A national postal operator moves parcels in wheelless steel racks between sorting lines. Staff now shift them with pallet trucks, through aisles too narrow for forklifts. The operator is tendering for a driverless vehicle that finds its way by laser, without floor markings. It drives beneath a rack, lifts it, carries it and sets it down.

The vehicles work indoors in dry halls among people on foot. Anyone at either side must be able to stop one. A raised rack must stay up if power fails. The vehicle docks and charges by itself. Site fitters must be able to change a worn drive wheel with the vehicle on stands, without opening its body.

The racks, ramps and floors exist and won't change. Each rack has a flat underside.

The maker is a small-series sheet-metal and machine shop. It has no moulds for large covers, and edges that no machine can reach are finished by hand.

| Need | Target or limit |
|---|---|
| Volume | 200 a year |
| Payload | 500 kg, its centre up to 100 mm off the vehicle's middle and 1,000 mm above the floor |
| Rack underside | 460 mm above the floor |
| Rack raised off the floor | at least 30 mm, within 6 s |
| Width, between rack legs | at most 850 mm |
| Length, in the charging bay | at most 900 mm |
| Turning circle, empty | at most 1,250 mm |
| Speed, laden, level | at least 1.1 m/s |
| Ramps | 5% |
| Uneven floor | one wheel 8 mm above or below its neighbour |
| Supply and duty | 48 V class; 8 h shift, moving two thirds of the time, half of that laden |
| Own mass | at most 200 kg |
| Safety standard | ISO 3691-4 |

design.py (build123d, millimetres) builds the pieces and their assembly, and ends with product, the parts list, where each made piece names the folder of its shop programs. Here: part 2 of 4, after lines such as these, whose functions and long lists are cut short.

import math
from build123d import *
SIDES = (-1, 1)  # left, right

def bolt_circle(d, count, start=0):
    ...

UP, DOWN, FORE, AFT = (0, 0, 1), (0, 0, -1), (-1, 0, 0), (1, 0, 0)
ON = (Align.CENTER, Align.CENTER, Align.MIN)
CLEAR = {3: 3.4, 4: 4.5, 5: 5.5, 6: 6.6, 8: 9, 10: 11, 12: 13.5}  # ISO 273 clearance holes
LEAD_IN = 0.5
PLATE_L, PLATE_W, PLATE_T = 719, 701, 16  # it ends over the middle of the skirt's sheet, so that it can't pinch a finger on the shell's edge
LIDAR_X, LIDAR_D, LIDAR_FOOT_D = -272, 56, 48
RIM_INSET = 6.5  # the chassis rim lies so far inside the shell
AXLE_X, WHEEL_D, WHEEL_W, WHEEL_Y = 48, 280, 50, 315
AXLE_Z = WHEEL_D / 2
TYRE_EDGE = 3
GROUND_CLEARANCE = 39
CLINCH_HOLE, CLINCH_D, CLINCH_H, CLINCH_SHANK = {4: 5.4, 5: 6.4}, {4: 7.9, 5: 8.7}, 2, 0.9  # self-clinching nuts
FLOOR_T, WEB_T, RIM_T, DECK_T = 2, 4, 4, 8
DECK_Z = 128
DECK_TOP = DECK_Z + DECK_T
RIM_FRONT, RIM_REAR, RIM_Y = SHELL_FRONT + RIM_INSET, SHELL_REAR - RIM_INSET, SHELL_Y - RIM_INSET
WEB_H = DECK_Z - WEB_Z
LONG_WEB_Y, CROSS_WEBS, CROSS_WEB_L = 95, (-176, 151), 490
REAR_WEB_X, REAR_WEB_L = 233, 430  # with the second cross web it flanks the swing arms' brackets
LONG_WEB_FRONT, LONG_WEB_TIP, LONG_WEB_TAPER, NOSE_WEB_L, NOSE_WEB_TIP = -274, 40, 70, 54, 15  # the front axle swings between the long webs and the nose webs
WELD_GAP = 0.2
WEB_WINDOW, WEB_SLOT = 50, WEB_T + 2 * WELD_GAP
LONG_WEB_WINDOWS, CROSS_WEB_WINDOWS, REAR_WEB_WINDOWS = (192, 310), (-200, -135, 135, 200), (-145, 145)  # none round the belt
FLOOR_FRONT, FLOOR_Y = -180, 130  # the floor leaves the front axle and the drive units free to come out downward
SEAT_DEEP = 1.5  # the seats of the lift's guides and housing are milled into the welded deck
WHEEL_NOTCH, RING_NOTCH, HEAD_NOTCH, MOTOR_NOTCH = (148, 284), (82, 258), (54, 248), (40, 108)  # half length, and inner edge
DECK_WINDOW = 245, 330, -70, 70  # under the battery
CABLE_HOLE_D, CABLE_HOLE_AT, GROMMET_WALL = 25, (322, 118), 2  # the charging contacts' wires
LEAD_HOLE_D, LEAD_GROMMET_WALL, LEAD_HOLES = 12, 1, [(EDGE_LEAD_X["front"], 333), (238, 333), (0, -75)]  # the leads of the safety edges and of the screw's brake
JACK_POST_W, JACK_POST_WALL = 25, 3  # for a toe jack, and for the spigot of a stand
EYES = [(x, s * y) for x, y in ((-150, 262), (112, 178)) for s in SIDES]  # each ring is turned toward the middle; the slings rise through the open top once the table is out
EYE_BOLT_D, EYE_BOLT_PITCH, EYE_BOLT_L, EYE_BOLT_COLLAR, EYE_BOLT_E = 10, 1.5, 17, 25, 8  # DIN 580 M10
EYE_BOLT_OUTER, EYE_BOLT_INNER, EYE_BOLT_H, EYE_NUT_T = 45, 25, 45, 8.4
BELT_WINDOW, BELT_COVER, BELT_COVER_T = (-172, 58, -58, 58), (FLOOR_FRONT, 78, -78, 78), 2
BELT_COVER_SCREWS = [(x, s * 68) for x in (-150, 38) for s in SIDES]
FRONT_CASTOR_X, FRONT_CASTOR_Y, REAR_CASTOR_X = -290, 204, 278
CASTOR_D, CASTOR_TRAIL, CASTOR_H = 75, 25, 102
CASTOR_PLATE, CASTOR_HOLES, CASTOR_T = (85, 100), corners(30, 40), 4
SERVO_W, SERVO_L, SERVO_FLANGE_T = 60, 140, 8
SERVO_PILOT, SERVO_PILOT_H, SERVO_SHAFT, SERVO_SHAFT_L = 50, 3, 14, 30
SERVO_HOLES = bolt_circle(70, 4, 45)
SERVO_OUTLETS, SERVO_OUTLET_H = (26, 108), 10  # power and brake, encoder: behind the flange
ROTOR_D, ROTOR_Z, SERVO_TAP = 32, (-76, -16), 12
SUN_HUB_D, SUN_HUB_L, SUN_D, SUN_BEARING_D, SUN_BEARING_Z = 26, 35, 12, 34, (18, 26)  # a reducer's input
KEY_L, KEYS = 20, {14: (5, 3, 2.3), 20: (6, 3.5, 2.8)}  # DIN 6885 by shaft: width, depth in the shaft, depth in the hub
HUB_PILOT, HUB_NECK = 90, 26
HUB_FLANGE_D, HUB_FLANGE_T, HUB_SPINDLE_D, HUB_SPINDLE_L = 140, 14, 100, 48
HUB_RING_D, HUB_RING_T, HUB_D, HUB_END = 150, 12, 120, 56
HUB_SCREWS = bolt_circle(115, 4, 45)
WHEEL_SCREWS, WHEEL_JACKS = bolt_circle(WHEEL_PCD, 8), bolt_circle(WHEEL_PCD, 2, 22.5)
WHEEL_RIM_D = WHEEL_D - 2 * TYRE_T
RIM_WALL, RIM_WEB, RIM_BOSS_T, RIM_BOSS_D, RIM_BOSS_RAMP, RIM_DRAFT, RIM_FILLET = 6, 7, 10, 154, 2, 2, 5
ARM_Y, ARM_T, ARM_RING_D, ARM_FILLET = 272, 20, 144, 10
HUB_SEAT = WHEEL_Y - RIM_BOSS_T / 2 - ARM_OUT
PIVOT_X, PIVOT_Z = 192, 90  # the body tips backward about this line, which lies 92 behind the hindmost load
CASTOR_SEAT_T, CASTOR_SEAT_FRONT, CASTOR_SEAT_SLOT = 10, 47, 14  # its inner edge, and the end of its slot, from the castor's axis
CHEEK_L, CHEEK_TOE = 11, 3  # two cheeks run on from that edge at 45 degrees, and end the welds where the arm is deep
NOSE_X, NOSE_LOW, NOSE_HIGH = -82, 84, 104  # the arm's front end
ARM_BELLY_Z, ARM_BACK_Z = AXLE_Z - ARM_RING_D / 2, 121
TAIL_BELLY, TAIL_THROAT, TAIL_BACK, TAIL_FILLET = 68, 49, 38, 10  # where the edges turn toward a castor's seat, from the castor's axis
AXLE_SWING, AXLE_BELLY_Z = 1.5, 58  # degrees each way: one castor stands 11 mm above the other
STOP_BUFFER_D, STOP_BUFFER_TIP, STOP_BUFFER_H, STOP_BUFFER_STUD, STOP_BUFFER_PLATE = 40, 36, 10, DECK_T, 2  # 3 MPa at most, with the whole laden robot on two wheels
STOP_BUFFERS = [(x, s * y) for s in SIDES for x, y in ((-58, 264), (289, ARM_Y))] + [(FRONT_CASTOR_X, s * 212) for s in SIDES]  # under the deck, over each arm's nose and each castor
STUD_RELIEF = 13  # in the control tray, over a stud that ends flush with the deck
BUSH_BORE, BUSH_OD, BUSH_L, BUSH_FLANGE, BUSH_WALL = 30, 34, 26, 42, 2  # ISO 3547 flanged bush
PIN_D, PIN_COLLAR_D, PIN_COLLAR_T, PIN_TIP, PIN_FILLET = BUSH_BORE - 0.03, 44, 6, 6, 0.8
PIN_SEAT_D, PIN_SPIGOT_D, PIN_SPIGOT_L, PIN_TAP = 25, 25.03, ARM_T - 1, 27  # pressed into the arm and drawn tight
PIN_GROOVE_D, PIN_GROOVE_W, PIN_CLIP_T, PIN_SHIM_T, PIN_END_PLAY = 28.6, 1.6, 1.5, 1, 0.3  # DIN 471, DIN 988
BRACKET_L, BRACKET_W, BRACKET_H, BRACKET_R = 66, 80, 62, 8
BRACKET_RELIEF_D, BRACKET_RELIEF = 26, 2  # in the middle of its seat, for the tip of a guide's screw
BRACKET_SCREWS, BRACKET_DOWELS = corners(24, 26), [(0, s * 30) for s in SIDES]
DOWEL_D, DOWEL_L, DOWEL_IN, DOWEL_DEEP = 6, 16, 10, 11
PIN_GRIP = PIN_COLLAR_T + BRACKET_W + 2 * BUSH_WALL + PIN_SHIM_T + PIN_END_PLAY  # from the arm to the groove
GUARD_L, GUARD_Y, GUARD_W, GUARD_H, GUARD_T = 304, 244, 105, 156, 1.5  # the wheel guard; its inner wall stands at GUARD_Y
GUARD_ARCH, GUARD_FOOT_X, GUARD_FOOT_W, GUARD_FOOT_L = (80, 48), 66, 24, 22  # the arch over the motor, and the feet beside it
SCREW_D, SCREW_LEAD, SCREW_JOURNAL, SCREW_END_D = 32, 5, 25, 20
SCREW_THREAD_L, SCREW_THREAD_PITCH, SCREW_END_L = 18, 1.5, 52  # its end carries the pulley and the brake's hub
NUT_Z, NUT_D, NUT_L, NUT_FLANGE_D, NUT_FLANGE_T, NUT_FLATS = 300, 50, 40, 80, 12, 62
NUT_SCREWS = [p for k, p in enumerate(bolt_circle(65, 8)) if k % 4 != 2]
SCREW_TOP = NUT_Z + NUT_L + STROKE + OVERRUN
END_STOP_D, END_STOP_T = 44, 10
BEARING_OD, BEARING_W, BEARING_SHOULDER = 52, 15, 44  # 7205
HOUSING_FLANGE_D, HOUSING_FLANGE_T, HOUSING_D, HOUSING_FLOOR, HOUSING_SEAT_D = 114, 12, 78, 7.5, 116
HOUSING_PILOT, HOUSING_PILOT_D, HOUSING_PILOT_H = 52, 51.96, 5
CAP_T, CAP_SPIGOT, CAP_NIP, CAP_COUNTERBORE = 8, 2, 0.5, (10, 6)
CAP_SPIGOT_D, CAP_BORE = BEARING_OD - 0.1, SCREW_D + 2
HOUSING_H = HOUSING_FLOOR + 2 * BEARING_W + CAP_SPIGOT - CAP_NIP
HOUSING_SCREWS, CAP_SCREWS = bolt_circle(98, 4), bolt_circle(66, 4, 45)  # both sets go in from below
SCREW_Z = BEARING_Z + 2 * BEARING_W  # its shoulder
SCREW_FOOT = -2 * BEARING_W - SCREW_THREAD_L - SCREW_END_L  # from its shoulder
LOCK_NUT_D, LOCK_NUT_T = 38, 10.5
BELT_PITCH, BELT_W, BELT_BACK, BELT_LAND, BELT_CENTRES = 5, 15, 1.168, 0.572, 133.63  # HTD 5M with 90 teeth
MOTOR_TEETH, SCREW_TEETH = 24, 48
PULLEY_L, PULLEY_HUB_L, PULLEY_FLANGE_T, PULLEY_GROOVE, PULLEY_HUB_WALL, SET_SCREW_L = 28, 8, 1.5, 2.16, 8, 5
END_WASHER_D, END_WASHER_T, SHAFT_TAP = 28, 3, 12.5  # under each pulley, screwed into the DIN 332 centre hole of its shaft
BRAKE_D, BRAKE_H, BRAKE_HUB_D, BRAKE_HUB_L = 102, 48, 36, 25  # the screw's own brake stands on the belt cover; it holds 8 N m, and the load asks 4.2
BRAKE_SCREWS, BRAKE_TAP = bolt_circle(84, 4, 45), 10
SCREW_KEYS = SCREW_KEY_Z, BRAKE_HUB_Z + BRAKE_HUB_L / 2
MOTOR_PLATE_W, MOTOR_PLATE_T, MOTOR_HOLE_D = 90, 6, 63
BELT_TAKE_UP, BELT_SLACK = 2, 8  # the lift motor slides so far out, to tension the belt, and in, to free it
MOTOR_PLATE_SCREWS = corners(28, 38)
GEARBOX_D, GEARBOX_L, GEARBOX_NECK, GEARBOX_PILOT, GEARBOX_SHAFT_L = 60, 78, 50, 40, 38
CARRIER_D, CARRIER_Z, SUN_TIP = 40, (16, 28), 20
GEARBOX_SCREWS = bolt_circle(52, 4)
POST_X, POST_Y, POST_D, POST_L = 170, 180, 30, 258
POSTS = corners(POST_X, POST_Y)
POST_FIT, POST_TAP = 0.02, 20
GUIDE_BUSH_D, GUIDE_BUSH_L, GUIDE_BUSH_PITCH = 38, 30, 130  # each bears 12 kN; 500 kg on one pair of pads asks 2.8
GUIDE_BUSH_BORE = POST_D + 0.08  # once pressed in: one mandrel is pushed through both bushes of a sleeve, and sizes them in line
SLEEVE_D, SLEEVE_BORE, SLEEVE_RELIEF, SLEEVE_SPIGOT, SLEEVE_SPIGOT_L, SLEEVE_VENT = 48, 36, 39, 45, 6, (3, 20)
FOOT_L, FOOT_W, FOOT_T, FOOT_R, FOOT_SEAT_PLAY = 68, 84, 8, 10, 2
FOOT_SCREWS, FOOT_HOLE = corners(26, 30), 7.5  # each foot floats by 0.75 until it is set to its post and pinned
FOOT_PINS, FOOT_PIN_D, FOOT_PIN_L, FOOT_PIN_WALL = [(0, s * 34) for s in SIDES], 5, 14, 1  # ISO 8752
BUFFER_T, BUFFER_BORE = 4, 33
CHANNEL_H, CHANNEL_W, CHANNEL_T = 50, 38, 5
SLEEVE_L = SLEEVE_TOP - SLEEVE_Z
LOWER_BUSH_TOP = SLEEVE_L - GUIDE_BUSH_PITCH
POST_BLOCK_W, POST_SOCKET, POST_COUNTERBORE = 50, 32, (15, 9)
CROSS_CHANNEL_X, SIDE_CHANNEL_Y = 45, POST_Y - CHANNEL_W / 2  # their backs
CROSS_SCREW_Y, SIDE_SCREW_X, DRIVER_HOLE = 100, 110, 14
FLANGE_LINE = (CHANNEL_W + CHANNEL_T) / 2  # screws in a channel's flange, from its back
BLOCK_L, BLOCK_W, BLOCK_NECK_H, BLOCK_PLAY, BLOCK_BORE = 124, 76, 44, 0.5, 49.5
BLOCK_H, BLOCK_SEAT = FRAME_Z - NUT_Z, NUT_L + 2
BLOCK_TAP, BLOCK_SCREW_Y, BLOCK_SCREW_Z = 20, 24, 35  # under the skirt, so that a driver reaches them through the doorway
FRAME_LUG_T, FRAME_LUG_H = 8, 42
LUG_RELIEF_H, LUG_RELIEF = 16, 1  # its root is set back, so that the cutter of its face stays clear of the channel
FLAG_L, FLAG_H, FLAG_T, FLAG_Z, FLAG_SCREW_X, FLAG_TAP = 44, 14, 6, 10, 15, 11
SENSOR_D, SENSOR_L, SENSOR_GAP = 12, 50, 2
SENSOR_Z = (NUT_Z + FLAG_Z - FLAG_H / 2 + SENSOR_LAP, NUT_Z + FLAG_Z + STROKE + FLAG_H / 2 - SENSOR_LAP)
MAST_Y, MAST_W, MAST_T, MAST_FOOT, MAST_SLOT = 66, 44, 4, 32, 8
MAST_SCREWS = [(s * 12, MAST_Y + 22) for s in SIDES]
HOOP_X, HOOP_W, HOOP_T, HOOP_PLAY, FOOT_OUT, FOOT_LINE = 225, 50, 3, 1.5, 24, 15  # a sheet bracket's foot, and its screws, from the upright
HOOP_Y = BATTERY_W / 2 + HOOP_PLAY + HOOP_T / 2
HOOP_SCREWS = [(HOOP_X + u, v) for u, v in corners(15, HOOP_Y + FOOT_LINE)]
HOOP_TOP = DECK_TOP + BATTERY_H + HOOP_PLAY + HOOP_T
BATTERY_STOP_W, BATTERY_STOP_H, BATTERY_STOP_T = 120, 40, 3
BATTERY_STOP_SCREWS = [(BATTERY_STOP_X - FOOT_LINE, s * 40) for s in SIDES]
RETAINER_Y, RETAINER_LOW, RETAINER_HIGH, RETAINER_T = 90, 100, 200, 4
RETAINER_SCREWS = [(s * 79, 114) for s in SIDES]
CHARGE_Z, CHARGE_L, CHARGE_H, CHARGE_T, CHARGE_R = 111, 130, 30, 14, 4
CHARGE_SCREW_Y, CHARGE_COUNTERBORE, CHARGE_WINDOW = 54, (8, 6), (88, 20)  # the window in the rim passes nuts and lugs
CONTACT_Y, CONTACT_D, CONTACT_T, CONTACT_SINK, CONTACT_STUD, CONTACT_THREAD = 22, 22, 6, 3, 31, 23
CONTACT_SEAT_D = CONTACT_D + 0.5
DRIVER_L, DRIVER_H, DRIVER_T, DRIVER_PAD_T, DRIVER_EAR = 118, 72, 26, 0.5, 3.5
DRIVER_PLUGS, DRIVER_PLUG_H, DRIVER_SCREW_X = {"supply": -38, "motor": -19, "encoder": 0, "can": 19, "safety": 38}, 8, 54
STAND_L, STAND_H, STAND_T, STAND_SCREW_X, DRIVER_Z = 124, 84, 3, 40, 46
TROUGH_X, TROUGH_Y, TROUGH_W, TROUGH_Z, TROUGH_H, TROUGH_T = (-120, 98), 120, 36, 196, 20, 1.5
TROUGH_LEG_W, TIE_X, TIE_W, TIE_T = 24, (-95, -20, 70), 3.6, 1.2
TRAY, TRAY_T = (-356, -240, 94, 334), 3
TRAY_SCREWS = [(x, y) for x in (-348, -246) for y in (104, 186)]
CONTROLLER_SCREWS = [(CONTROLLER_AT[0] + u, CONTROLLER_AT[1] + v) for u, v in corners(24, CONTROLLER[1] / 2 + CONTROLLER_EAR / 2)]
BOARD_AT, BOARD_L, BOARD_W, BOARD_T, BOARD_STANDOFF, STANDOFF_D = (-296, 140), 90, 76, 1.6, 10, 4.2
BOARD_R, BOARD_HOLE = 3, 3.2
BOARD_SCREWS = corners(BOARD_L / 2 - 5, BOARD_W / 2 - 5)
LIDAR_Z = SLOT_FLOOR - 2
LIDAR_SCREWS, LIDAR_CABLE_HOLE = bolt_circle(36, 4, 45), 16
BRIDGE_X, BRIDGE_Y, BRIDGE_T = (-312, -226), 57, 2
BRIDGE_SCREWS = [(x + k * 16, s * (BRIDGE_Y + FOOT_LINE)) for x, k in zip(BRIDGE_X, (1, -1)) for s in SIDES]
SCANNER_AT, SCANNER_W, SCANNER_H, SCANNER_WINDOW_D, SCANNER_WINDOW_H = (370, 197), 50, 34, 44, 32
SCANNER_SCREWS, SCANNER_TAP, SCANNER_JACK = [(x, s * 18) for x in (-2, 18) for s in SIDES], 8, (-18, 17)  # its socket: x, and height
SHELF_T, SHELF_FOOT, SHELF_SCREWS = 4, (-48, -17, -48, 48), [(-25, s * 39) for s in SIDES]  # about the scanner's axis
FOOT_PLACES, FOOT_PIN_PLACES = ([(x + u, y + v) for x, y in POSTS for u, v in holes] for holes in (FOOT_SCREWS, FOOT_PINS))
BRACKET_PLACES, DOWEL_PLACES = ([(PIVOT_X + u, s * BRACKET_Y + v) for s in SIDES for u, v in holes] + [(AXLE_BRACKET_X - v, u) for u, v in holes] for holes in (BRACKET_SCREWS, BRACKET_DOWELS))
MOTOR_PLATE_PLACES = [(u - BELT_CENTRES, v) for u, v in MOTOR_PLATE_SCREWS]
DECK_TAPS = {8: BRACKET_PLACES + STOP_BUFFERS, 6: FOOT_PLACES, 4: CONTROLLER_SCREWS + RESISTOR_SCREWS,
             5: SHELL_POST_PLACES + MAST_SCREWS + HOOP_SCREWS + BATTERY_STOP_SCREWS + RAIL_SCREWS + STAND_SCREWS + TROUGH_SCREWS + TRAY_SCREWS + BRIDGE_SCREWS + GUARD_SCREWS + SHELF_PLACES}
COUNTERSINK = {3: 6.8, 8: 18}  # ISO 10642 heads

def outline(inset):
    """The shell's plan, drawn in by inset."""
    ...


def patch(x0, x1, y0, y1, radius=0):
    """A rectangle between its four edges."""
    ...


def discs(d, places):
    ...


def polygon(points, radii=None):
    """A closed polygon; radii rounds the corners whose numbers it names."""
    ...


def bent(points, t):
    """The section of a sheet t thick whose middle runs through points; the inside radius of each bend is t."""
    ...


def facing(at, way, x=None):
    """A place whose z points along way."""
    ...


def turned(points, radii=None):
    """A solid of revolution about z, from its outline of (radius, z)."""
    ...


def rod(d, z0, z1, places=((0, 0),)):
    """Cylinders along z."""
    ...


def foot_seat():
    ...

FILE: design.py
def make_chassis_deck():
    with BuildPart() as deck:
        with BuildSketch():
            add(outline(RIM_INSET))
            for half, inner in (WHEEL_NOTCH, RING_NOTCH, HEAD_NOTCH, MOTOR_NOTCH):
                for s in SIDES:
                    add(patch(AXLE_X - half, AXLE_X + half, s * inner, s * PLATE_W, DECK_T), mode=Mode.SUBTRACT)
            add(patch(*DECK_WINDOW, 20), mode=Mode.SUBTRACT)
            Circle(HOUSING_PILOT / 2, mode=Mode.SUBTRACT)
            for d, places in ((MOTOR_HOLE_D, [(-BELT_CENTRES, 0)]), (CLEAR[6], MOTOR_PLATE_PLACES)):
                with Locations(*[(x + (BELT_SLACK - BELT_TAKE_UP) / 2, y) for x, y in places]):
                    SlotCenterToCenter(BELT_SLACK + BELT_TAKE_UP, d, mode=Mode.SUBTRACT)
            for d, places in ((CABLE_HOLE_D, [CABLE_HOLE_AT]), (LEAD_HOLE_D, LEAD_HOLES), (CLEAR[10], EYES), *DECK_TAPS.items(),
                              (CLEAR[8], HOUSING_SCREWS), (DOWEL_D, DOWEL_PLACES), (FOOT_PIN_D, FOOT_PIN_PLACES)):
                add(discs(d, places), mode=Mode.SUBTRACT)
        extrude(amount=DECK_T)
        with BuildSketch(Plane.XY.offset(DECK_T)):
            Circle(HOUSING_SEAT_D / 2)
            with Locations(*POSTS):
                add(foot_seat())
        extrude(amount=-SEAT_DEEP, mode=Mode.SUBTRACT)
    return deck.part


def make_chassis_floor():
    half, inner = MOTOR_NOTCH
    with BuildPart() as floor:
        with BuildSketch():
            add(patch(FLOOR_FRONT, RIM_REAR - RIM_T, -FLOOR_Y, FLOOR_Y))
            for s in SIDES:
                add(patch(AXLE_X - half, AXLE_X + half, s * inner, s * PLATE_W, DECK_T), mode=Mode.SUBTRACT)
            add(patch(*BELT_WINDOW, 10), mode=Mode.SUBTRACT)
            add(discs(CLINCH_HOLE[5], BELT_COVER_SCREWS), mode=Mode.SUBTRACT)
        extrude(amount=FLOOR_T)
    return floor.part


def web(shape, slots, slot_from, windows):
    """Flat, with half-depth slots that cross the other webs."""
    with BuildPart() as plate:
        with BuildSketch():
            add(shape)
            with Locations(*[(x, slot_from) for x in slots]):
                Rectangle(WEB_SLOT, WEB_H + WELD_GAP, mode=Mode.SUBTRACT)
            add(discs(WEB_WINDOW, [(x, WEB_H / 2) for x in windows]), mode=Mode.SUBTRACT)
        extrude(amount=WEB_T / 2, both=True)
    return plate.part


def make_long_web():
    front, rear = LONG_WEB_FRONT, RIM_REAR - RIM_T
    shape = polygon([(front, WEB_H), (front, WEB_H - LONG_WEB_TIP), (front + LONG_WEB_TAPER, 0), (rear, 0), (rear, WEB_H)])
    return web(shape, (*CROSS_WEBS, REAR_WEB_X), WEB_H, LONG_WEB_WINDOWS)


def make_cross_web():
    return web(patch(-CROSS_WEB_L / 2, CROSS_WEB_L / 2, 0, WEB_H), (-LONG_WEB_Y, LONG_WEB_Y), 0, CROSS_WEB_WINDOWS)


def make_rear_web():
    return web(patch(-REAR_WEB_L / 2, REAR_WEB_L / 2, 0, WEB_H), (-LONG_WEB_Y, LONG_WEB_Y), 0, REAR_WEB_WINDOWS)


def make_nose_web():
    """Flat; it braces the rim's nose against the deck."""
    with BuildPart() as plate:
        with BuildSketch():
            add(polygon([(0, 0), (NOSE_WEB_TIP, 0), (NOSE_WEB_L, WEB_H - NOSE_WEB_TIP), (NOSE_WEB_L, WEB_H), (0, WEB_H)]))
        extrude(amount=WEB_T / 2, both=True)
    return plate.part


def make_jack_post():
    """Square tube, welded under the deck and to the rim, and flush with the rim's foot."""
    with BuildPart() as post:
        with BuildSketch():
            RectangleRounded(JACK_POST_W, JACK_POST_W, 2 * JACK_POST_WALL)
            RectangleRounded(JACK_POST_W - 2 * JACK_POST_WALL, JACK_POST_W - 2 * JACK_POST_WALL, JACK_POST_WALL, mode=Mode.SUBTRACT)
        extrude(amount=DECK_Z - GROUND_CLEARANCE)
    return post.part


def make_belt_cover():
    with BuildPart() as cover:
        with BuildSketch():
            add(patch(*BELT_COVER, 12))
            add(discs(CLEAR[5], BELT_COVER_SCREWS), mode=Mode.SUBTRACT)
            add(discs(CLEAR[6], BRAKE_SCREWS), mode=Mode.SUBTRACT)  # a size larger, so that the brake can be set true to the screw
        extrude(amount=BELT_COVER_T)
    return cover.part


# Drive units


def tail(castor):
    """The end of an arm or axle, from its belly round to its back; it is welded into the seat of the castor that stands there."""
    end = castor - CASTOR_SEAT_SLOT
    return [(castor - TAIL_BELLY, ARM_BELLY_Z), (castor - TAIL_THROAT, CASTOR_H), (end, CASTOR_H), (end, CASTOR_H + CASTOR_SEAT_T), (castor - TAIL_BACK, ARM_BACK_Z)]


def make_swing_arm():
    """Flat; the origin is on the axle."""
    edge = [(NOSE_X, NOSE_HIGH), (NOSE_X, NOSE_LOW), (AXLE_X - ARM_RING_D / 2, ARM_BELLY_Z), *tail(REAR_CASTOR_X), (AXLE_X, ARM_BACK_Z), (AXLE_X, NOSE_HIGH)]
    with BuildPart() as arm:
        with BuildSketch() as plan:
            add(polygon([(x - AXLE_X, z - AXLE_Z) for x, z in edge], {0: 3, 1: 3, 2: 40, 3: 20, 4: TAIL_FILLET}))
            Circle(ARM_RING_D / 2)
            fillet(plan.vertices().filter_by(lambda v: abs(v.X) < ARM_RING_D / 2 - 0.1 and v.Y > NOSE_LOW - AXLE_Z), ARM_FILLET)
            Circle(HUB_PILOT / 2, mode=Mode.SUBTRACT)
            add(discs(CLEAR[10], HUB_SCREWS), mode=Mode.SUBTRACT)
            add(discs(PIN_SEAT_D, [(PIVOT_X - AXLE_X, PIVOT_Z - AXLE_Z)]), mode=Mode.SUBTRACT)
        extrude(amount=ARM_T)
        for d, lead_in in ((HUB_PILOT, LEAD_IN), (PIN_SEAT_D, 2 * LEAD_IN)):
            chamfer(arm.edges().filter_by(GeomType.CIRCLE).filter_by(lambda e: e.is_closed and round(2 * e.radius, 3) == d), lead_in)
    return arm.part


def make_front_axle():
    """Flat; the origin is on the pivot."""
    half = tail(FRONT_CASTOR_Y)
    edge = [(0, AXLE_BELLY_Z), *half, *[(-y, z) for y, z in half[::-1]]]
    with BuildPart() as axle:
        with BuildSketch():
            add(polygon([(y, z - PIVOT_Z) for y, z in edge], {0: 100, 1: 20, 2: TAIL_FILLET, 9: TAIL_FILLET, 10: 20}))
        extrude(amount=ARM_T)
        with Locations(Pos(0, 0, ARM_T), facing((0, 0, 0), DOWN)):
            CounterSinkHole(PIN_SEAT_D / 2, PIN_SEAT_D / 2 + 2 * LEAD_IN, ARM_T / 2, 90)
    return axle.part


def make_castor_seat():
    """Flat; the origin is over the castor. The tail of an arm or of the axle is welded into its slot from both sides, out to the cheeks' toes; the welds are ground flush over the castor."""
    long, wide = CASTOR_PLATE
    toe, half = -CASTOR_SEAT_FRONT - CHEEK_L, ARM_T / 2 + CHEEK_TOE
    with BuildPart() as seat:
        with BuildSketch():
            add(patch(-CASTOR_SEAT_FRONT, long / 2, -wide / 2, wide / 2, 8))
            add(polygon([(toe, -half), (-CASTOR_SEAT_FRONT, -half - CHEEK_L), (-CASTOR_SEAT_FRONT, half + CHEEK_L), (toe, half)]))
            add(patch(toe, -CASTOR_SEAT_SLOT, -ARM_T / 2 - WELD_GAP / 2, ARM_T / 2 + WELD_GAP / 2), mode=Mode.SUBTRACT)
            add(discs(8, CASTOR_HOLES), mode=Mode.SUBTRACT)  # tapped M8
        extrude(amount=CASTOR_SEAT_T)
    return seat.part


def make_pivot_bracket():
    """Hangs under the deck, which is z = 0."""
    with BuildPart() as bracket:
        with BuildSketch():
            RectangleRounded(BRACKET_L, BRACKET_W, BRACKET_R)
        extrude(amount=-BRACKET_H)
        with Locations(*[facing((0, s * BRACKET_W / 2, PIVOT_Z - DECK_Z), (0, s, 0)) for s in SIDES]):
            CounterSinkHole(BUSH_OD / 2, BUSH_OD / 2 + BUSH_WALL, BRACKET_W / 2, 90)
        add(rod(CLEAR[8], -BRACKET_H, 0, BRACKET_SCREWS) + rod(DOWEL_D, -DOWEL_DEEP, 0, BRACKET_DOWELS), mode=Mode.SUBTRACT)
        Hole(BRACKET_RELIEF_D / 2, BRACKET_RELIEF)
    return bracket.part


def make_pivot_pin():
    """Its collar seats on the arm at z = 0."""
    end, edge, r = PIN_GRIP + PIN_TIP, 2 * LEAD_IN, PIN_D / 2
    with BuildPart() as pin:
        add(turned([(0, -PIN_SPIGOT_L), (PIN_SPIGOT_D / 2 - edge, -PIN_SPIGOT_L), (PIN_SPIGOT_D / 2, edge - PIN_SPIGOT_L), (PIN_SPIGOT_D / 2, 0), (PIN_COLLAR_D / 2, 0),
                    (PIN_COLLAR_D / 2, PIN_COLLAR_T), (r, PIN_COLLAR_T), (r, end - edge), (r - edge, end), (0, end)], {3: PIN_FILLET, 6: PIN_FILLET}))
        add(rod(PIN_COLLAR_D, PIN_GRIP, PIN_GRIP + PIN_GROOVE_W) - rod(PIN_GROOVE_D, PIN_GRIP, end), mode=Mode.SUBTRACT)
        add(rod(12, -PIN_SPIGOT_L, PIN_TAP - PIN_SPIGOT_L), mode=Mode.SUBTRACT)  # tapped M12
    return pin.part


def make_wheel_guard():
    """Its inner wall's middle is y = 0; top and ends are bent out over the wheel, and two feet inward."""
    t, half = GUARD_T, GUARD_L / 2
    flat_top, flat_end = GUARD_H - 1.5 * t, half - 1.5 * t
    with BuildPart() as guard:
        with BuildSketch(Plane.XZ):
            add(patch(-flat_end, flat_end, 2 * t, flat_top))
            RectangleRounded(GUARD_ARCH[0], 2 * GUARD_ARCH[1], 10, mode=Mode.SUBTRACT)
        extrude(amount=t / 2, both=True)
        extrude(Plane.YZ * bent([(0, GUARD_H - 3 * t), (0, GUARD_H), (GUARD_W, GUARD_H)], t), amount=flat_end - t / 2, both=True)
        for s in SIDES:
            extrude(Plane.XY.offset(2 * t) * bent([(s * (half - 3 * t), 0), (s * half, 0), (s * half, GUARD_W)], t), amount=flat_top - 2.5 * t, dir=UP)
            extrude(Plane.YZ.offset(s * GUARD_FOOT_X) * bent([(0, 3 * t), (0, t / 2), (-GUARD_FOOT_L, t / 2)], t), amount=GUARD_FOOT_W / 2, both=True)
        add(rod(CLEAR[5], 0, t, [(s * GUARD_FOOT_X, -FOOT_LINE) for s in SIDES]), mode=Mode.SUBTRACT)
    return guard.part

def wheel_rim_half(stock):
    """Half the rim's section, from the bore round to the tread; with stock it is the casting's."""
    draft, edge = math.tan(math.radians(RIM_DRAFT)), WHEEL_W / 2 + stock
    inside, boss = WHEEL_RIM_D / 2 - RIM_WALL, RIM_BOSS_T / 2 + stock
    return [(HUB_D / 2 - stock, boss), (RIM_BOSS_D / 2 - RIM_BOSS_RAMP * stock, boss), (RIM_BOSS_D / 2 + RIM_BOSS_RAMP * (RIM_BOSS_T - RIM_WEB) / 2, RIM_WEB / 2),
            (inside - draft * (WHEEL_W - RIM_WEB) / 2, RIM_WEB / 2), (inside + draft * stock, edge), (WHEEL_RIM_D / 2 + stock, edge)]


def make_wheel_rim():
    half = wheel_rim_half(0)
    with BuildPart() as rim:
        add(turned(half + [(r, -z) for r, z in half[::-1]], {3: RIM_FILLET, 8: RIM_FILLET}))
        chamfer(rim.edges().filter_by(GeomType.CIRCLE).filter_by(lambda e: round(2 * e.radius, 3) == HUB_D), LEAD_IN)
        add(rod(CLEAR[5], -RIM_BOSS_T, RIM_BOSS_T, WHEEL_SCREWS), mode=Mode.SUBTRACT)
        add(rod(6, -RIM_BOSS_T, RIM_BOSS_T, WHEEL_JACKS), mode=Mode.SUBTRACT)  # tapped M6, to jack the wheel off
    return rim.part


def make_tyre():
    with BuildPart() as tyre:
        Cylinder(WHEEL_D / 2, WHEEL_W)
        fillet(tyre.edges().filter_by(GeomType.CIRCLE), TYRE_EDGE)
        Hole(WHEEL_RIM_D / 2)
    return tyre.part


# Lift


def make_bearing_housing():
    with BuildPart() as housing:
        Cylinder(HOUSING_FLANGE_D / 2, HOUSING_FLANGE_T, align=ON)
        Cylinder(HOUSING_D / 2, HOUSING_H, align=ON)
        add(rod(HOUSING_PILOT_D, -HOUSING_PILOT_H, 0))
        chamfer(housing.edges().sort_by(Axis.Z)[0], LEAD_IN)
        Hole(BEARING_SHOULDER / 2)
        with Locations((0, 0, HOUSING_H)):
            CounterSinkHole(BEARING_OD / 2, BEARING_OD / 2 + LEAD_IN, HOUSING_H - HOUSING_FLOOR, 90)
        add(rod(8, 0, HOUSING_FLANGE_T, HOUSING_SCREWS), mode=Mode.SUBTRACT)  # tapped M8
        with Locations(*[facing((x, y, 0), DOWN) for x, y in CAP_SCREWS]):
            CounterBoreHole(CLEAR[5] / 2, CAP_COUNTERBORE[0] / 2, CAP_COUNTERBORE[1], HOUSING_H)
    return housing.part


def make_bearing_cap():
    """Its spigot, which clamps the outer rings, ends at z = 0."""
    with BuildPart() as cap:
        Cylinder(CAP_SPIGOT_D / 2, CAP_SPIGOT, align=ON)
        chamfer(cap.edges().sort_by(Axis.Z)[0], LEAD_IN)
        add(rod(HOUSING_D, CAP_SPIGOT, CAP_SPIGOT + CAP_T))
        Hole(CAP_BORE / 2)
        Cylinder(BEARING_SHOULDER / 2, CAP_SPIGOT, align=ON, mode=Mode.SUBTRACT)
        add(rod(5, 0, CAP_SPIGOT + CAP_T, CAP_SCREWS), mode=Mode.SUBTRACT)  # tapped M5
    return cap.part


def make_end_stop():
    """On the screw's top: the nut meets it just past the stroke."""
    with BuildPart() as stop:
        Cylinder(END_STOP_D / 2, END_STOP_T, align=ON)
        chamfer(stop.edges().filter_by(GeomType.CIRCLE), LEAD_IN)
        with Locations((0, 0, END_STOP_T)):
            CounterSinkHole(CLEAR[8] / 2, COUNTERSINK[8] / 2, END_STOP_T, 90)
    return stop.part


def make_pulley_washer():
    with BuildPart() as washer:
        Cylinder(END_WASHER_D / 2, END_WASHER_T, align=ON)
        Hole(CLEAR[5] / 2)
    return washer.part


def make_motor_plate():
    with BuildPart() as plate:
        with BuildSketch():
            RectangleRounded(MOTOR_PLATE_W, MOTOR_PLATE_W, 6)
            Circle(GEARBOX_PILOT / 2 + 0.15, mode=Mode.SUBTRACT)
            add(discs(CLEAR[5], GEARBOX_SCREWS), mode=Mode.SUBTRACT)
            add(discs(6, MOTOR_PLATE_SCREWS), mode=Mode.SUBTRACT)  # tapped M6
        extrude(amount=MOTOR_PLATE_T)
    return plate.part


def make_nut_block():
    """Stands on the ball nut's flange; the cross channels rest on its shoulders."""
    with BuildPart() as block:
        Box(BLOCK_L, BLOCK_W, BLOCK_H, align=ON)
        extrude(patch(BLOCK_PLAY - CROSS_CHANNEL_X, CROSS_CHANNEL_X - BLOCK_PLAY, -BLOCK_W / 2, BLOCK_W / 2), amount=BLOCK_H + BLOCK_NECK_H)
        Hole(BLOCK_BORE / 2)
        with Locations(facing((0, 0, 0), DOWN)):
            CounterSinkHole(NUT_D / 2, NUT_D / 2 + LEAD_IN, BLOCK_SEAT, 90)
        add(rod(8, 0, BLOCK_TAP, NUT_SCREWS), mode=Mode.SUBTRACT)  # tapped M8
        with Locations(*[facing((BLOCK_L / 2, s * BLOCK_SCREW_Y, BLOCK_SCREW_Z), AFT) for s in SIDES]):
            Hole(8 / 2, BLOCK_TAP)
        with Locations(*[facing((s * FLAG_SCREW_X, BLOCK_W / 2, FLAG_Z), (0, 1, 0)) for s in SIDES]):
            Hole(4 / 2, FLAG_TAP)
    return block.part


def make_frame_lug():
    """Welded under the rear cross channel; its face z = 0 seats on the nut block, and y runs up from its screws."""
    top = BLOCK_H - BLOCK_SCREW_Z
    with BuildPart() as lug:
        extrude(patch(-BLOCK_W / 2, BLOCK_W / 2, top - FRAME_LUG_H, top), amount=FRAME_LUG_T)
        chamfer(lug.edges().group_by(Axis.Y)[0].sort_by(Axis.Z)[0], 2 * LEAD_IN)
        extrude(patch(-BLOCK_W / 2, BLOCK_W / 2, top - LUG_RELIEF_H, top), amount=LUG_RELIEF, mode=Mode.SUBTRACT)
        add(rod(CLEAR[8], 0, FRAME_LUG_T, [(s * BLOCK_SCREW_Y, 0) for s in SIDES]), mode=Mode.SUBTRACT)
    return lug.part


def make_switch_flag():
    with BuildPart() as flag:
        with BuildSketch():
            RectangleRounded(FLAG_L, FLAG_H, 2)
            add(discs(CLEAR[4], [(s * FLAG_SCREW_X, 0) for s in SIDES]), mode=Mode.SUBTRACT)
        extrude(amount=FLAG_T)
    return flag.part


def make_switch_mast():
    """Carries both lift switches in slots."""
    with BuildPart() as mast:
        with BuildSketch(Plane.YZ):
            add(bent([(MAST_Y + MAST_FOOT, MAST_T / 2), (MAST_Y, MAST_T / 2), (MAST_Y, SENSOR_Z[1] + 20 - DECK_TOP)], MAST_T))
        extrude(amount=MAST_W / 2, both=True)
        with BuildSketch(Plane.XZ):
            with Locations(*[(0, z - DECK_TOP) for z in SENSOR_Z]):
                SlotCenterToCenter(MAST_SLOT, SENSOR_D + 0.5, rotation=90)
        extrude(amount=-2 * MAST_Y, mode=Mode.SUBTRACT)
        add(rod(CLEAR[5], 0, MAST_T, MAST_SCREWS), mode=Mode.SUBTRACT)
    return mast.part


def make_guide_sleeve():
    """Its shoulder, which stands on the foot, is z = 0. A bush is pressed in from each end."""
    with BuildPart() as sleeve:
        Cylinder(SLEEVE_D / 2, SLEEVE_L, align=ON)
        add(rod(SLEEVE_SPIGOT, -SLEEVE_SPIGOT_L, 0))
        chamfer(sleeve.edges().sort_by(Axis.Z)[0], LEAD_IN)
        Hole(SLEEVE_BORE / 2)
        add(rod(SLEEVE_RELIEF, -SLEEVE_SPIGOT_L, LOWER_BUSH_TOP - GUIDE_BUSH_L - LEAD_IN), mode=Mode.SUBTRACT)
        with Locations((0, 0, SLEEVE_L), facing((0, 0, LOWER_BUSH_TOP - GUIDE_BUSH_L - LEAD_IN), DOWN)):
            CounterSinkHole(GUIDE_BUSH_D / 2, GUIDE_BUSH_D / 2 + LEAD_IN, GUIDE_BUSH_L + LEAD_IN, 90)
        with Locations(facing((SLEEVE_D / 2, 0, SLEEVE_VENT[1]), AFT)):
            Hole(SLEEVE_VENT[0] / 2, SLEEVE_D / 2)
    return sleeve.part


def make_sleeve_foot():
    """It stands in the deck's seat with play all round."""
    with BuildPart() as foot:
        with BuildSketch():
            RectangleRounded(FOOT_L, FOOT_W, FOOT_R)
            Circle(SLEEVE_SPIGOT / 2 + WELD_GAP, mode=Mode.SUBTRACT)
            add(discs(FOOT_HOLE, FOOT_SCREWS) + discs(FOOT_PIN_D, FOOT_PINS), mode=Mode.SUBTRACT)
        extrude(amount=FOOT_T)
    return foot.part


def make_buffer_ring():
    with BuildPart() as ring:
        Cylinder(SLEEVE_D / 2, BUFFER_T, align=ON)
        Hole(BUFFER_BORE / 2)
    return ring.part


def make_guide_post():
    """Hangs from z = 0."""
    with BuildPart() as post:
        add(rod(POST_D - POST_FIT, -POST_L, 0))
        chamfer(post.edges().filter_by(GeomType.CIRCLE), 2 * LEAD_IN)
        Hole(8 / 2, POST_TAP)  # tapped M8
    return post.part


def make_post_block():
    with BuildPart() as block:
        Box(POST_BLOCK_W, POST_BLOCK_W, CHANNEL_H, align=ON)
        with Locations(facing((0, 0, 0), DOWN)):
            CounterSinkHole(POST_D / 2, POST_D / 2 + LEAD_IN, POST_SOCKET, 90)
        with Locations((0, 0, CHANNEL_H)):
            CounterBoreHole(CLEAR[8] / 2, POST_COUNTERBORE[0] / 2, POST_COUNTERBORE[1])
    return block.part


def channel(length, screws):
    """Along x with its back at y = 0. The plate's screws pass the upper flange, and the driver the lower one."""
    with BuildPart() as beam:
        with BuildSketch(Plane.YZ):
            add(patch(0, CHANNEL_W, 0, CHANNEL_H))
            add(patch(CHANNEL_T, CHANNEL_W, CHANNEL_T, CHANNEL_H - CHANNEL_T), mode=Mode.SUBTRACT)
        extrude(amount=length / 2, both=True)
        places = [(s * screws, FLANGE_LINE) for s in SIDES]
        add(rod(CLEAR[6], 0, CHANNEL_H, places), mode=Mode.SUBTRACT)
        add(rod(DRIVER_HOLE, 0, CHANNEL_T, places), mode=Mode.SUBTRACT)
    return beam.part


def make_side_channel():
    return channel(2 * POST_X - POST_BLOCK_W, SIDE_SCREW_X)


def make_cross_channel():
    return channel(2 * SIDE_CHANNEL_Y, CROSS_SCREW_Y)


# Brackets and boards


def hat(x0, x1, half, high, t):
    """A bridge across y: its uprights' middles lie half from y = 0, and its top is high above its two feet."""
    with BuildPart(mode=Mode.PRIVATE) as bridge:
        with BuildSketch(Plane.YZ.offset(x0)):
            side = [(half + FOOT_OUT, t / 2), (half, t / 2), (half, high - t / 2)]
            add(bent(side + [(-y, z) for y, z in side[::-1]], t))
        extrude(amount=x1 - x0)
    return bridge.part


def angle(length, high, t):
    """An upright along x with its middle at y = 0, and a foot toward +y."""
    with BuildPart(mode=Mode.PRIVATE) as bracket:
        with BuildSketch(Plane.YZ):
            add(bent([(FOOT_OUT, t / 2), (0, t / 2), (0, high)], t))
        extrude(amount=length / 2, both=True)
    return bracket.part


def make_lidar_bridge():
    """Its top is the black base in the slot's floor."""
    high = LIDAR_Z - DECK_TOP
    with BuildPart() as bridge:
        add(hat(*BRIDGE_X, BRIDGE_Y, high, BRIDGE_T))
        add(rod(CLEAR[5], 0, BRIDGE_T, BRIDGE_SCREWS), mode=Mode.SUBTRACT)
        with Locations((LIDAR_X, 0, high)):
            Hole(LIDAR_CABLE_HOLE / 2, BRIDGE_T)
            with Locations(*LIDAR_SCREWS):
                Hole(CLEAR[4] / 2, BRIDGE_T)
    return bridge.part


def make_scanner_shelf():
    """Flat, about the scanner's axis; its tongue reaches out through the hatch."""
    with BuildPart() as shelf:
        with BuildSketch():
            add(patch(*SHELF_FOOT, 4))
            add(patch(SHELF_FOOT[0], SCANNER_W / 2, -SCANNER_W / 2, SCANNER_W / 2, 4))
            add(discs(CLEAR[5], SHELF_SCREWS) + discs(CLEAR[4], SCANNER_SCREWS), mode=Mode.SUBTRACT)
        extrude(amount=SHELF_T)
    return shelf.part


def make_battery_hoop():
    with BuildPart() as hoop:
        add(hat(HOOP_X - HOOP_W / 2, HOOP_X + HOOP_W / 2, HOOP_Y, HOOP_TOP - DECK_TOP, HOOP_T))
        add(rod(CLEAR[5], 0, HOOP_T, HOOP_SCREWS), mode=Mode.SUBTRACT)
    return hoop.part


def make_battery_stop():
    with BuildPart() as stop:
        add(angle(BATTERY_STOP_W, BATTERY_STOP_H, BATTERY_STOP_T))
        add(rod(CLEAR[5], 0, BATTERY_STOP_T, [(y, FOOT_LINE) for _, y in BATTERY_STOP_SCREWS]), mode=Mode.SUBTRACT)
    return stop.part


def make_battery_retainer():
    """Flat in y and z; it straddles the charging block."""
    with BuildPart() as plate:
        with BuildSketch():
            add(patch(-RETAINER_Y, RETAINER_Y, RETAINER_LOW, RETAINER_HIGH, 6))
            with Locations((0, CHARGE_Z)):
                RectangleRounded(CHARGE_L + 4, CHARGE_H + 4, 3, mode=Mode.SUBTRACT)
            add(discs(CLEAR[4], RETAINER_SCREWS), mode=Mode.SUBTRACT)
        extrude(amount=RETAINER_T)
    return plate.part


def make_driver_stand():
    with BuildPart() as stand:
        add(angle(STAND_L, STAND_H, STAND_T))
        add(rod(CLEAR[5], 0, STAND_T, [(k * STAND_SCREW_X, FOOT_LINE) for k in SIDES]), mode=Mode.SUBTRACT)
        with Locations(*[facing((k * DRIVER_SCREW_X, STAND_T / 2, DRIVER_Z), (0, 1, 0)) for k in SIDES]):
            Hole(CLINCH_HOLE[4] / 2, STAND_T)
    return stand.part


def make_thermal_pad():
    with BuildPart() as pad:
        with BuildSketch():
            RectangleRounded(DRIVER_L, DRIVER_H, 2)
            add(discs(CLEAR[4], [(k * DRIVER_SCREW_X, 0) for k in SIDES]), mode=Mode.SUBTRACT)
        extrude(amount=DRIVER_PAD_T)
    return pad.part


def make_cable_trough():
    """A channel on two legs, over the drive motor."""
    t, high, (front, back) = TROUGH_T, TROUGH_Z - DECK_TOP - TROUGH_T / 2, TROUGH_X
    with BuildPart() as trough:
        with BuildSketch(Plane.XZ):
            add(bent([(front - FOOT_OUT, t / 2), (front, t / 2), (front, high), (back, high), (back, t / 2), (back + FOOT_OUT, t / 2)], t))
        extrude(amount=TROUGH_LEG_W / 2, both=True)
        with BuildSketch(Plane.YZ.offset(front + 10)):
            half = (TROUGH_W - t) / 2
            add(bent([(-half, high + TROUGH_H), (-half, high), (half, high), (half, high + TROUGH_H)], t))
        extrude(amount=back - front - 20)
        add(rod(CLEAR[5], 0, t, [(front - FOOT_LINE, 0), (back + FOOT_LINE, 0)]), mode=Mode.SUBTRACT)
    return trough.part


def make_control_tray():
    with BuildPart() as tray:
        with BuildSketch():
            add(patch(*TRAY, 6))
            add(discs(CLEAR[5], TRAY_SCREWS), mode=Mode.SUBTRACT)
            add(discs(CLEAR[4], CONTROLLER_SCREWS), mode=Mode.SUBTRACT)
            add(discs(STUD_RELIEF, STOP_BUFFERS[-1:]), mode=Mode.SUBTRACT)
            with Locations(BOARD_AT), Locations(*BOARD_SCREWS):
                Circle(STANDOFF_D / 2, mode=Mode.SUBTRACT)
        extrude(amount=TRAY_T)
    return tray.part


def make_io_board():
    with BuildPart() as board:
        with BuildSketch():
            RectangleRounded(BOARD_L, BOARD_W, BOARD_R)
            add(discs(BOARD_HOLE, BOARD_SCREWS), mode=Mode.SUBTRACT)
        extrude(amount=BOARD_T)
    return board.part


def make_charging_block():
    with BuildPart() as block:
        with BuildSketch():
            RectangleRounded(CHARGE_L, CHARGE_H, CHARGE_R)
        extrude(amount=CHARGE_T)
        with Locations(*[(s * CONTACT_Y, 0, CHARGE_T) for s in SIDES]):
            CounterBoreHole(CLEAR[6] / 2, CONTACT_SEAT_D / 2, CONTACT_SINK)
        with Locations(*[(s * CHARGE_SCREW_Y, 0, CHARGE_T) for s in SIDES]):
            CounterBoreHole(CLEAR[4] / 2, CHARGE_COUNTERBORE[0] / 2, CHARGE_COUNTERBORE[1])
    return block.part


def make_charging_contact():
    with BuildPart() as contact:
        Cylinder(CONTACT_D / 2, CONTACT_T, align=ON)
        add(rod(6, -CONTACT_STUD, 0))  # threaded M6 at its end
        ends = contact.edges().filter_by(GeomType.CIRCLE).sort_by(Axis.Z)
        chamfer([ends[0], ends[-1]], 1)
    return contact.part


# Bought units, drawn to their outer sizes


def make_screw(kind, d, length):
    """ISO 4762 cap, ISO 7380 button or ISO 10642 countersunk screw; the shank points to -z."""
    r, tip = d / 2, min(0.12 * d, 0.6)
    head, high = {"cap": ({3: 5.5, 4: 7, 5: 8.5, 6: 10, 8: 13, 10: 16, 12: 18}[d] / 2, d), "button": (0.95 * d, 0.55 * d), "sunk": (1.12 * d, 0)}[kind]
    crown = {"cap": [(r, 0), (head, 0), (head, 0.9 * high), (head - 0.1 * d, high)], "button": [(r, 0), (head, 0), (head, 0.15 * high), (0.85 * d, 0.4 * high), (0.4 * d, high)],
             "sunk": [(r, r - head), (head, 0)]}[kind]
    with BuildPart() as screw:
        add(turned([(0, -length), (r - tip, -length), (r, tip - length), *crown, (0, high)]))
        with BuildSketch(Plane.XY.offset(high)):
            RegularPolygon((0.4 if kind == "cap" else 0.31) * d, 6, major_radius=False)
        extrude(amount=-0.45 * d, mode=Mode.SUBTRACT)
    return screw.part


def make_set_screw():
    with BuildPart() as screw:
        add(rod(5, -SET_SCREW_L, 0))
        chamfer(screw.edges().sort_by(Axis.Z)[0], 0.6)
        with BuildSketch():
            RegularPolygon(1.25, 6, major_radius=False)
        extrude(amount=-2.3, mode=Mode.SUBTRACT)
    return screw.part


def make_nut(d, across, t):
    with BuildPart() as nut:
        with BuildSketch():
            RegularPolygon(across / 2, 6, major_radius=False)
            Circle(d / 2, mode=Mode.SUBTRACT)
        extrude(amount=t)
    return nut.part


def make_washer(outside, bore, t):
    with BuildPart() as washer:
        Cylinder(outside / 2, t, align=ON)
        Hole(bore / 2)
    return washer.part


def make_dowel():
    with BuildPart() as dowel:
        Cylinder(DOWEL_D / 2, DOWEL_L, align=ON)
        chamfer(dowel.edges().filter_by(GeomType.CIRCLE), DOWEL_D / 10)
    return dowel.part


def make_spring_pin():
    """Hangs from z = 0."""
    with BuildPart() as pin:
        add(rod(FOOT_PIN_D, -FOOT_PIN_L, 0))
        chamfer(pin.edges().filter_by(GeomType.CIRCLE), FOOT_PIN_WALL / 2)
        Hole(FOOT_PIN_D / 2 - FOOT_PIN_WALL)
        extrude(patch(-0.3, 0.3, -FOOT_PIN_D, 0), amount=-FOOT_PIN_L, mode=Mode.SUBTRACT)  # its slot
    return pin.part


def make_eye_bolt_bolt():
    wire = (EYE_BOLT_OUTER - EYE_BOLT_INNER) / 2
    middle = EYE_BOLT_H - EYE_BOLT_OUTER / 2
    with BuildPart() as bolt:
        Cylinder(EYE_BOLT_D / 2, EYE_BOLT_L, align=(Align.CENTER, Align.CENTER, Align.MAX))
        chamfer(bolt.faces().sort_by(Axis.Z)[0].edges(), EYE_BOLT_PITCH * 0.6)
        # the collar rises as a cone into the ring
        Cylinder(EYE_BOLT_COLLAR / 2, 0.45 * EYE_BOLT_E, align=(Align.CENTER, Align.CENTER, Align.MIN))
        with Locations((0, 0, 0.45 * EYE_BOLT_E)):
            Cone(0.49 * EYE_BOLT_COLLAR, 0.28 * wire, 0.55 * EYE_BOLT_E, align=(Align.CENTER, Align.CENTER, Align.MIN))
        with Locations(Location((0, 0, middle), (90, 0, 0))):
            Torus(EYE_BOLT_OUTER / 2 - wire / 2, wire / 2)
    return bolt.part


def make_stop_buffer_stud():
    with BuildPart() as stud:
        Cylinder(8 / 2, STOP_BUFFER_STUD, align=ON)
        chamfer(stud.edges().sort_by(Axis.Z)[-1], 0.6)
        add(rod(STOP_BUFFER_D - 2, -STOP_BUFFER_PLATE, 0))
    return stud.part


def make_stop_buffer():
    with BuildPart() as rubber:
        add(turned([(0, 0), (STOP_BUFFER_D / 2, 0), (STOP_BUFFER_TIP / 2, -STOP_BUFFER_H), (0, -STOP_BUFFER_H)], {2: 1.5}))
        add(rod(STOP_BUFFER_D - 2, -STOP_BUFFER_PLATE, 0), mode=Mode.SUBTRACT)
    return rubber.part


def make_clinch_nut(d):
    with BuildPart() as nut:
        Cylinder(CLINCH_D[d] / 2, CLINCH_H, align=ON)
        add(rod(CLINCH_HOLE[d], -CLINCH_SHANK, 0))
        Hole(d / 2)
    return nut.part


def make_standoff():
    with BuildPart() as standoff:
        Cylinder(STANDOFF_D / 2, BOARD_STANDOFF, align=ON)
        Hole(3 / 2)
    return standoff.part


def make_circlip(groove, width, t):
    """Sprung into its groove: a positive width reaches outward (DIN 471), a negative one inward (DIN 472)."""
    inner, outer = sorted((groove / 2, groove / 2 + width))
    with BuildPart() as clip:
        with BuildSketch():
            Circle(outer)
            Circle(inner, mode=Mode.SUBTRACT)
            Rectangle(0.17 * groove, groove, align=(Align.CENTER, Align.MAX), mode=Mode.SUBTRACT)
            add(discs(0.55 * abs(width), bolt_circle(inner + outer, 18, 10)[12:15:2]), mode=Mode.SUBTRACT)  # for the pliers
        extrude(amount=t)
    return clip.part


def make_key(shaft):
    """Stands in its keyway on the +x side of a shaft along z."""
    wide, deep, _ = KEYS[shaft]
    with BuildPart() as key:
        with BuildSketch(Plane.YZ.offset(shaft / 2 - deep)):
            SlotOverall(KEY_L, wide, rotation=90)
        extrude(amount=wide)
    return key.part


def keyed_bore(shaft, play=0.0):
    wide, _, deep = KEYS[shaft]
    with BuildSketch(mode=Mode.PRIVATE) as bore:
        Circle(shaft / 2 + play)
        add(patch(0, shaft / 2 + deep, -wide / 2, wide / 2))
    return bore.sketch


def make_pivot_bush():
    with BuildPart() as bush:
        Cylinder(BUSH_FLANGE / 2, BUSH_WALL, align=ON)
        add(rod(BUSH_OD + 0.06, BUSH_WALL - BUSH_L, 0))  # sold oversize for an H7 seat
        chamfer(bush.edges().sort_by(Axis.Z)[0], LEAD_IN)
        Hole(BUSH_BORE / 2)
        fillet(bush.edges().filter_by(GeomType.CIRCLE).group_by(Axis.Z)[-1].sort_by(SortBy.RADIUS)[0], 0.9 * BUSH_WALL)  # the bend
    return bush.part


def make_guide_bush():
    with BuildPart() as bush:
        Cylinder(GUIDE_BUSH_D / 2 + 0.025, GUIDE_BUSH_L, align=ON)  # sold oversize for an H7 seat
        Hole(GUIDE_BUSH_BORE / 2)
        chamfer(bush.edges().filter_by(GeomType.CIRCLE), 0.6)
    return bush.part


def make_bearing_outer():
    with BuildPart() as ring:
        Cylinder(BEARING_OD / 2, BEARING_W, align=ON)
        chamfer(ring.edges().filter_by(GeomType.CIRCLE), 1)
        Hole(BEARING_SHOULDER / 2 - 0.5)
    return ring.part


def make_bearing_inner():
    """With its balls and seals as one band"""
    with BuildPart() as ring:
        Cylinder(SCREW_D / 2 + 1, BEARING_W, align=ON)
        add(rod(BEARING_SHOULDER - 1.06, 1, BEARING_W - 1))
        Hole(SCREW_JOURNAL / 2)
    return ring.part


def make_lock_nut():
    with BuildPart() as nut:
        Cylinder(LOCK_NUT_D / 2, LOCK_NUT_T, align=ON)
        chamfer(nut.edges().sort_by(Axis.Z)[-1], 2)
        with PolarLocations(LOCK_NUT_D / 2, 4):
            Box(4, 5, LOCK_NUT_T, align=ON, mode=Mode.SUBTRACT)
        Hole(SCREW_JOURNAL / 2)
    return nut.part


def make_ball_screw():
    """Its shoulder, which stands on the bearings, is z = 0."""
    journal, top = -2 * BEARING_W - SCREW_THREAD_L, SCREW_TOP - SCREW_Z
    with BuildPart() as screw:
        Cylinder(SCREW_D / 2, top, align=ON)
        add(rod(SCREW_JOURNAL, journal, 0))
        add(rod(SCREW_END_D, SCREW_FOOT, journal))
        chamfer(screw.edges().sort_by(Axis.Z)[0], LEAD_IN)
        for z in SCREW_KEYS:
            add(Pos(0, 0, z - SCREW_Z) * make_key(SCREW_END_D), mode=Mode.SUBTRACT)
        add(rod(8, top - POST_TAP, top) + rod(5, SCREW_FOOT, SCREW_FOOT + SHAFT_TAP), mode=Mode.SUBTRACT)
    return screw.part


def make_ball_nut():
    """Its flange's upper face is z = 0."""
    with BuildPart() as nut:
        with BuildSketch():
            Circle(NUT_FLANGE_D / 2)
            Rectangle(NUT_FLANGE_D, NUT_FLATS, mode=Mode.INTERSECT)
            add(discs(CLEAR[8], NUT_SCREWS), mode=Mode.SUBTRACT)
        extrude(amount=-NUT_FLANGE_T)
        Cylinder(NUT_D / 2 - 0.01, NUT_L, align=ON)
        chamfer(nut.edges().sort_by(Axis.Z)[-1], 0.8)
        Hole(SCREW_D / 2 + 0.2)
    return nut.part


def make_screw_brake():
    """With its toothed disc; its back stands on the belt cover at z = 0."""
    with BuildPart() as brake:
        Cylinder(BRAKE_D / 2, BRAKE_H, align=ON)
        Hole(BRAKE_HUB_D / 2 + 0.3)
        add(rod(5, 0, BRAKE_TAP, BRAKE_SCREWS), mode=Mode.SUBTRACT)  # tapped M5
    return brake.part


def make_screw_brake_hub():
    """Its teeth are drawn as a plain round."""
    with BuildPart() as hub:
        Cylinder(BRAKE_HUB_D / 2, BRAKE_HUB_L, align=ON)
        extrude(keyed_bore(SCREW_END_D), amount=BRAKE_HUB_L, mode=Mode.SUBTRACT)
    return hub.part


def pitch_radius(teeth):
    return teeth * BELT_PITCH / (2 * math.pi)


def make_pulley(teeth, shaft, set_screw=False):
    """The hub's end is z = 0; a set screw bears on the key."""
    tips = pitch_radius(teeth) - BELT_LAND
    with BuildPart() as pulley:
        with BuildSketch(Plane.XY.offset(PULLEY_HUB_L)):
            Circle(tips)
            with PolarLocations(tips, teeth):
                SlotOverall(2 * PULLEY_GROOVE, 3.1, mode=Mode.SUBTRACT)
        extrude(amount=PULLEY_L - PULLEY_HUB_L)
        for z in (PULLEY_HUB_L, PULLEY_L - PULLEY_FLANGE_T):
            add(rod(2 * tips + 4.5, z, z + PULLEY_FLANGE_T))
        Cylinder(shaft / 2 + PULLEY_HUB_WALL, PULLEY_HUB_L, align=ON)
        extrude(keyed_bore(shaft), amount=PULLEY_L, mode=Mode.SUBTRACT)
        if set_screw:
            extrude(Plane.YZ * discs(5, [(0, PULLEY_HUB_L / 2)]), amount=shaft + PULLEY_HUB_WALL, mode=Mode.SUBTRACT)
    return pulley.part


def make_belt():
    """Round the motor's pulley at the origin and the screw's at +x; the teeth are drawn on the straight runs only"""
    small, large = pitch_radius(MOTOR_TEETH), pitch_radius(SCREW_TEETH)
    lean = math.degrees(math.asin((large - small) / BELT_CENTRES))

    def loop(out):
        top = [Vector(x, 0) + Vector(0, r + out).rotate(Axis.Z, lean) for x, r in ((0, small), (BELT_CENTRES, large))]
        low = [Vector(p.X, -p.Y) for p in top]
        with BuildSketch(mode=Mode.PRIVATE) as shape:
            with BuildLine():
                Line(*top)
                ThreePointArc(top[1], (BELT_CENTRES + large + out, 0), low[1])
                Line(low[1], low[0])
                ThreePointArc(low[0], (-small - out, 0), top[0])
            make_face()
        return shape.sketch

    with BuildPart() as belt:
        with BuildSketch():
            add(loop(BELT_BACK))
            add(loop(-BELT_LAND), mode=Mode.SUBTRACT)
            with Locations(*[Rot(0, 0, s * lean) * Pos(k * BELT_PITCH, s * (small - BELT_LAND - 0.4)) for s in SIDES for k in range(3, 24)]):
                Circle(1.5)
        extrude(amount=BELT_W / 2, both=True)
    return belt.part


def make_servo_case():
    """Its flange's face is z = 0, and the shaft points to +z."""
    with BuildPart() as case:
        with BuildSketch():
            RectangleRounded(SERVO_W, SERVO_W, 4)
            add(discs(CLEAR[5], SERVO_HOLES), mode=Mode.SUBTRACT)
        extrude(amount=-SERVO_FLANGE_T)
        with BuildSketch():
            Rectangle(SERVO_W, SERVO_W)
            with GridLocations(SERVO_W, SERVO_W, 2, 2):  # flutes for the screws
                RectangleRounded(21, 21, 5, mode=Mode.SUBTRACT)
        extrude(amount=-SERVO_L)
        Cylinder(SERVO_PILOT / 2 - 0.01, SERVO_PILOT_H, align=ON)
        with Locations(*[facing((0, SERVO_W / 2, -z), (0, 1, 0)) for z in SERVO_OUTLETS]):
            Cylinder(8, SERVO_OUTLET_H, align=ON)
        add(rod(SERVO_SHAFT + 0.06, 10 - SERVO_L, SERVO_PILOT_H) + rod(ROTOR_D + 1, ROTOR_Z[0] - 0.1, ROTOR_Z[1] + 0.1), mode=Mode.SUBTRACT)
    return case.part


def make_servo_rotor():
    with BuildPart() as rotor:
        add(rod(SERVO_SHAFT, 11 - SERVO_L, SERVO_SHAFT_L))
        add(rod(ROTOR_D, *ROTOR_Z))
        add(Pos(0, 0, SERVO_SHAFT_L - KEY_L / 2 - 2) * make_key(SERVO_SHAFT))
    return rotor.part

def motor_seat():
    """What a reducer leaves free for the servo, whose flange lies on z = 0 with its shaft toward +z."""
    with BuildPart(mode=Mode.PRIVATE) as seat:
        Cylinder(SERVO_PILOT / 2, SERVO_PILOT_H + 1, align=ON)
        add(rod(5, 0, SERVO_TAP, SERVO_HOLES))
        Cylinder(SUN_HUB_D / 2 + 0.03, SUN_HUB_L + 0.1, align=ON)
        add(rod(SUN_BEARING_D + 0.06, SUN_BEARING_Z[0] - 0.05, SUN_BEARING_Z[1] + 0.05))
    return seat.part


def make_reducer_input(length):
    """The keyed hub, its bearing and the sun shaft, measured from the servo's flange."""
    with BuildPart() as shaft:
        add(rod(SUN_HUB_D, SERVO_PILOT_H + 2, SUN_HUB_L))
        add(rod(SUN_BEARING_D, *SUN_BEARING_Z))
        add(rod(SUN_D, SUN_HUB_L, length))
        extrude(keyed_bore(SERVO_SHAFT), amount=SERVO_SHAFT_L + 1, mode=Mode.SUBTRACT)
    return shaft.part


def make_hub_reducer_housing():
    """Its flange seats on the swing arm at z = 0."""
    with BuildPart() as housing:
        Cylinder(HUB_FLANGE_D / 2, HUB_FLANGE_T, align=ON)
        Cylinder(HUB_SPINDLE_D / 2, HUB_SPINDLE_L, align=ON)
        add(rod(HUB_SPINDLE_D + 10, HUB_SEAT, HUB_SPINDLE_L - 6))  # the paired wheel bearings
        add(rod(HUB_PILOT - 0.04, -HUB_NECK, 0))
        add(Pos(0, 0, -HUB_NECK) * motor_seat(), mode=Mode.SUBTRACT)
        Hole(SUN_D / 2 + 0.5)
        add(rod(10, 0, HUB_FLANGE_T, HUB_SCREWS), mode=Mode.SUBTRACT)
    return housing.part


def make_hub_reducer_hub():
    with BuildPart() as hub:
        add(rod(HUB_RING_D, HUB_SEAT - HUB_RING_T, HUB_SEAT))
        add(rod(HUB_D - 0.04, HUB_SEAT, HUB_END))
        chamfer(hub.edges().sort_by(Axis.Z)[-1], 2)
        add(rod(HUB_SPINDLE_D + 0.06, 0, HUB_SPINDLE_L + 1) + rod(HUB_SPINDLE_D + 10.06, HUB_SEAT - 0.05, HUB_SPINDLE_L - 5.95), mode=Mode.SUBTRACT)
        add(rod(5, 0, HUB_SEAT, WHEEL_SCREWS), mode=Mode.SUBTRACT)
    return hub.part


def make_lift_reducer_housing():
    """Its output face is z = 0."""
    with BuildPart() as housing:
        Cylinder(GEARBOX_D / 2, GEARBOX_NECK, align=ON)
        with BuildSketch(Plane.XY.offset(GEARBOX_NECK)):
            RectangleRounded(SERVO_W, SERVO_W, 4)
        extrude(amount=GEARBOX_L - GEARBOX_NECK)
        add(rod(GEARBOX_PILOT, -3, 0))
        add(facing((0, 0, GEARBOX_L), DOWN, AFT) * motor_seat(), mode=Mode.SUBTRACT)
        Hole(SERVO_SHAFT / 2 + 0.03)
        add(rod(CARRIER_D + 1, CARRIER_Z[0] - 0.1, CARRIER_Z[1] + 0.1), mode=Mode.SUBTRACT)
        add(rod(5, 0, SERVO_TAP, GEARBOX_SCREWS), mode=Mode.SUBTRACT)
    return housing.part
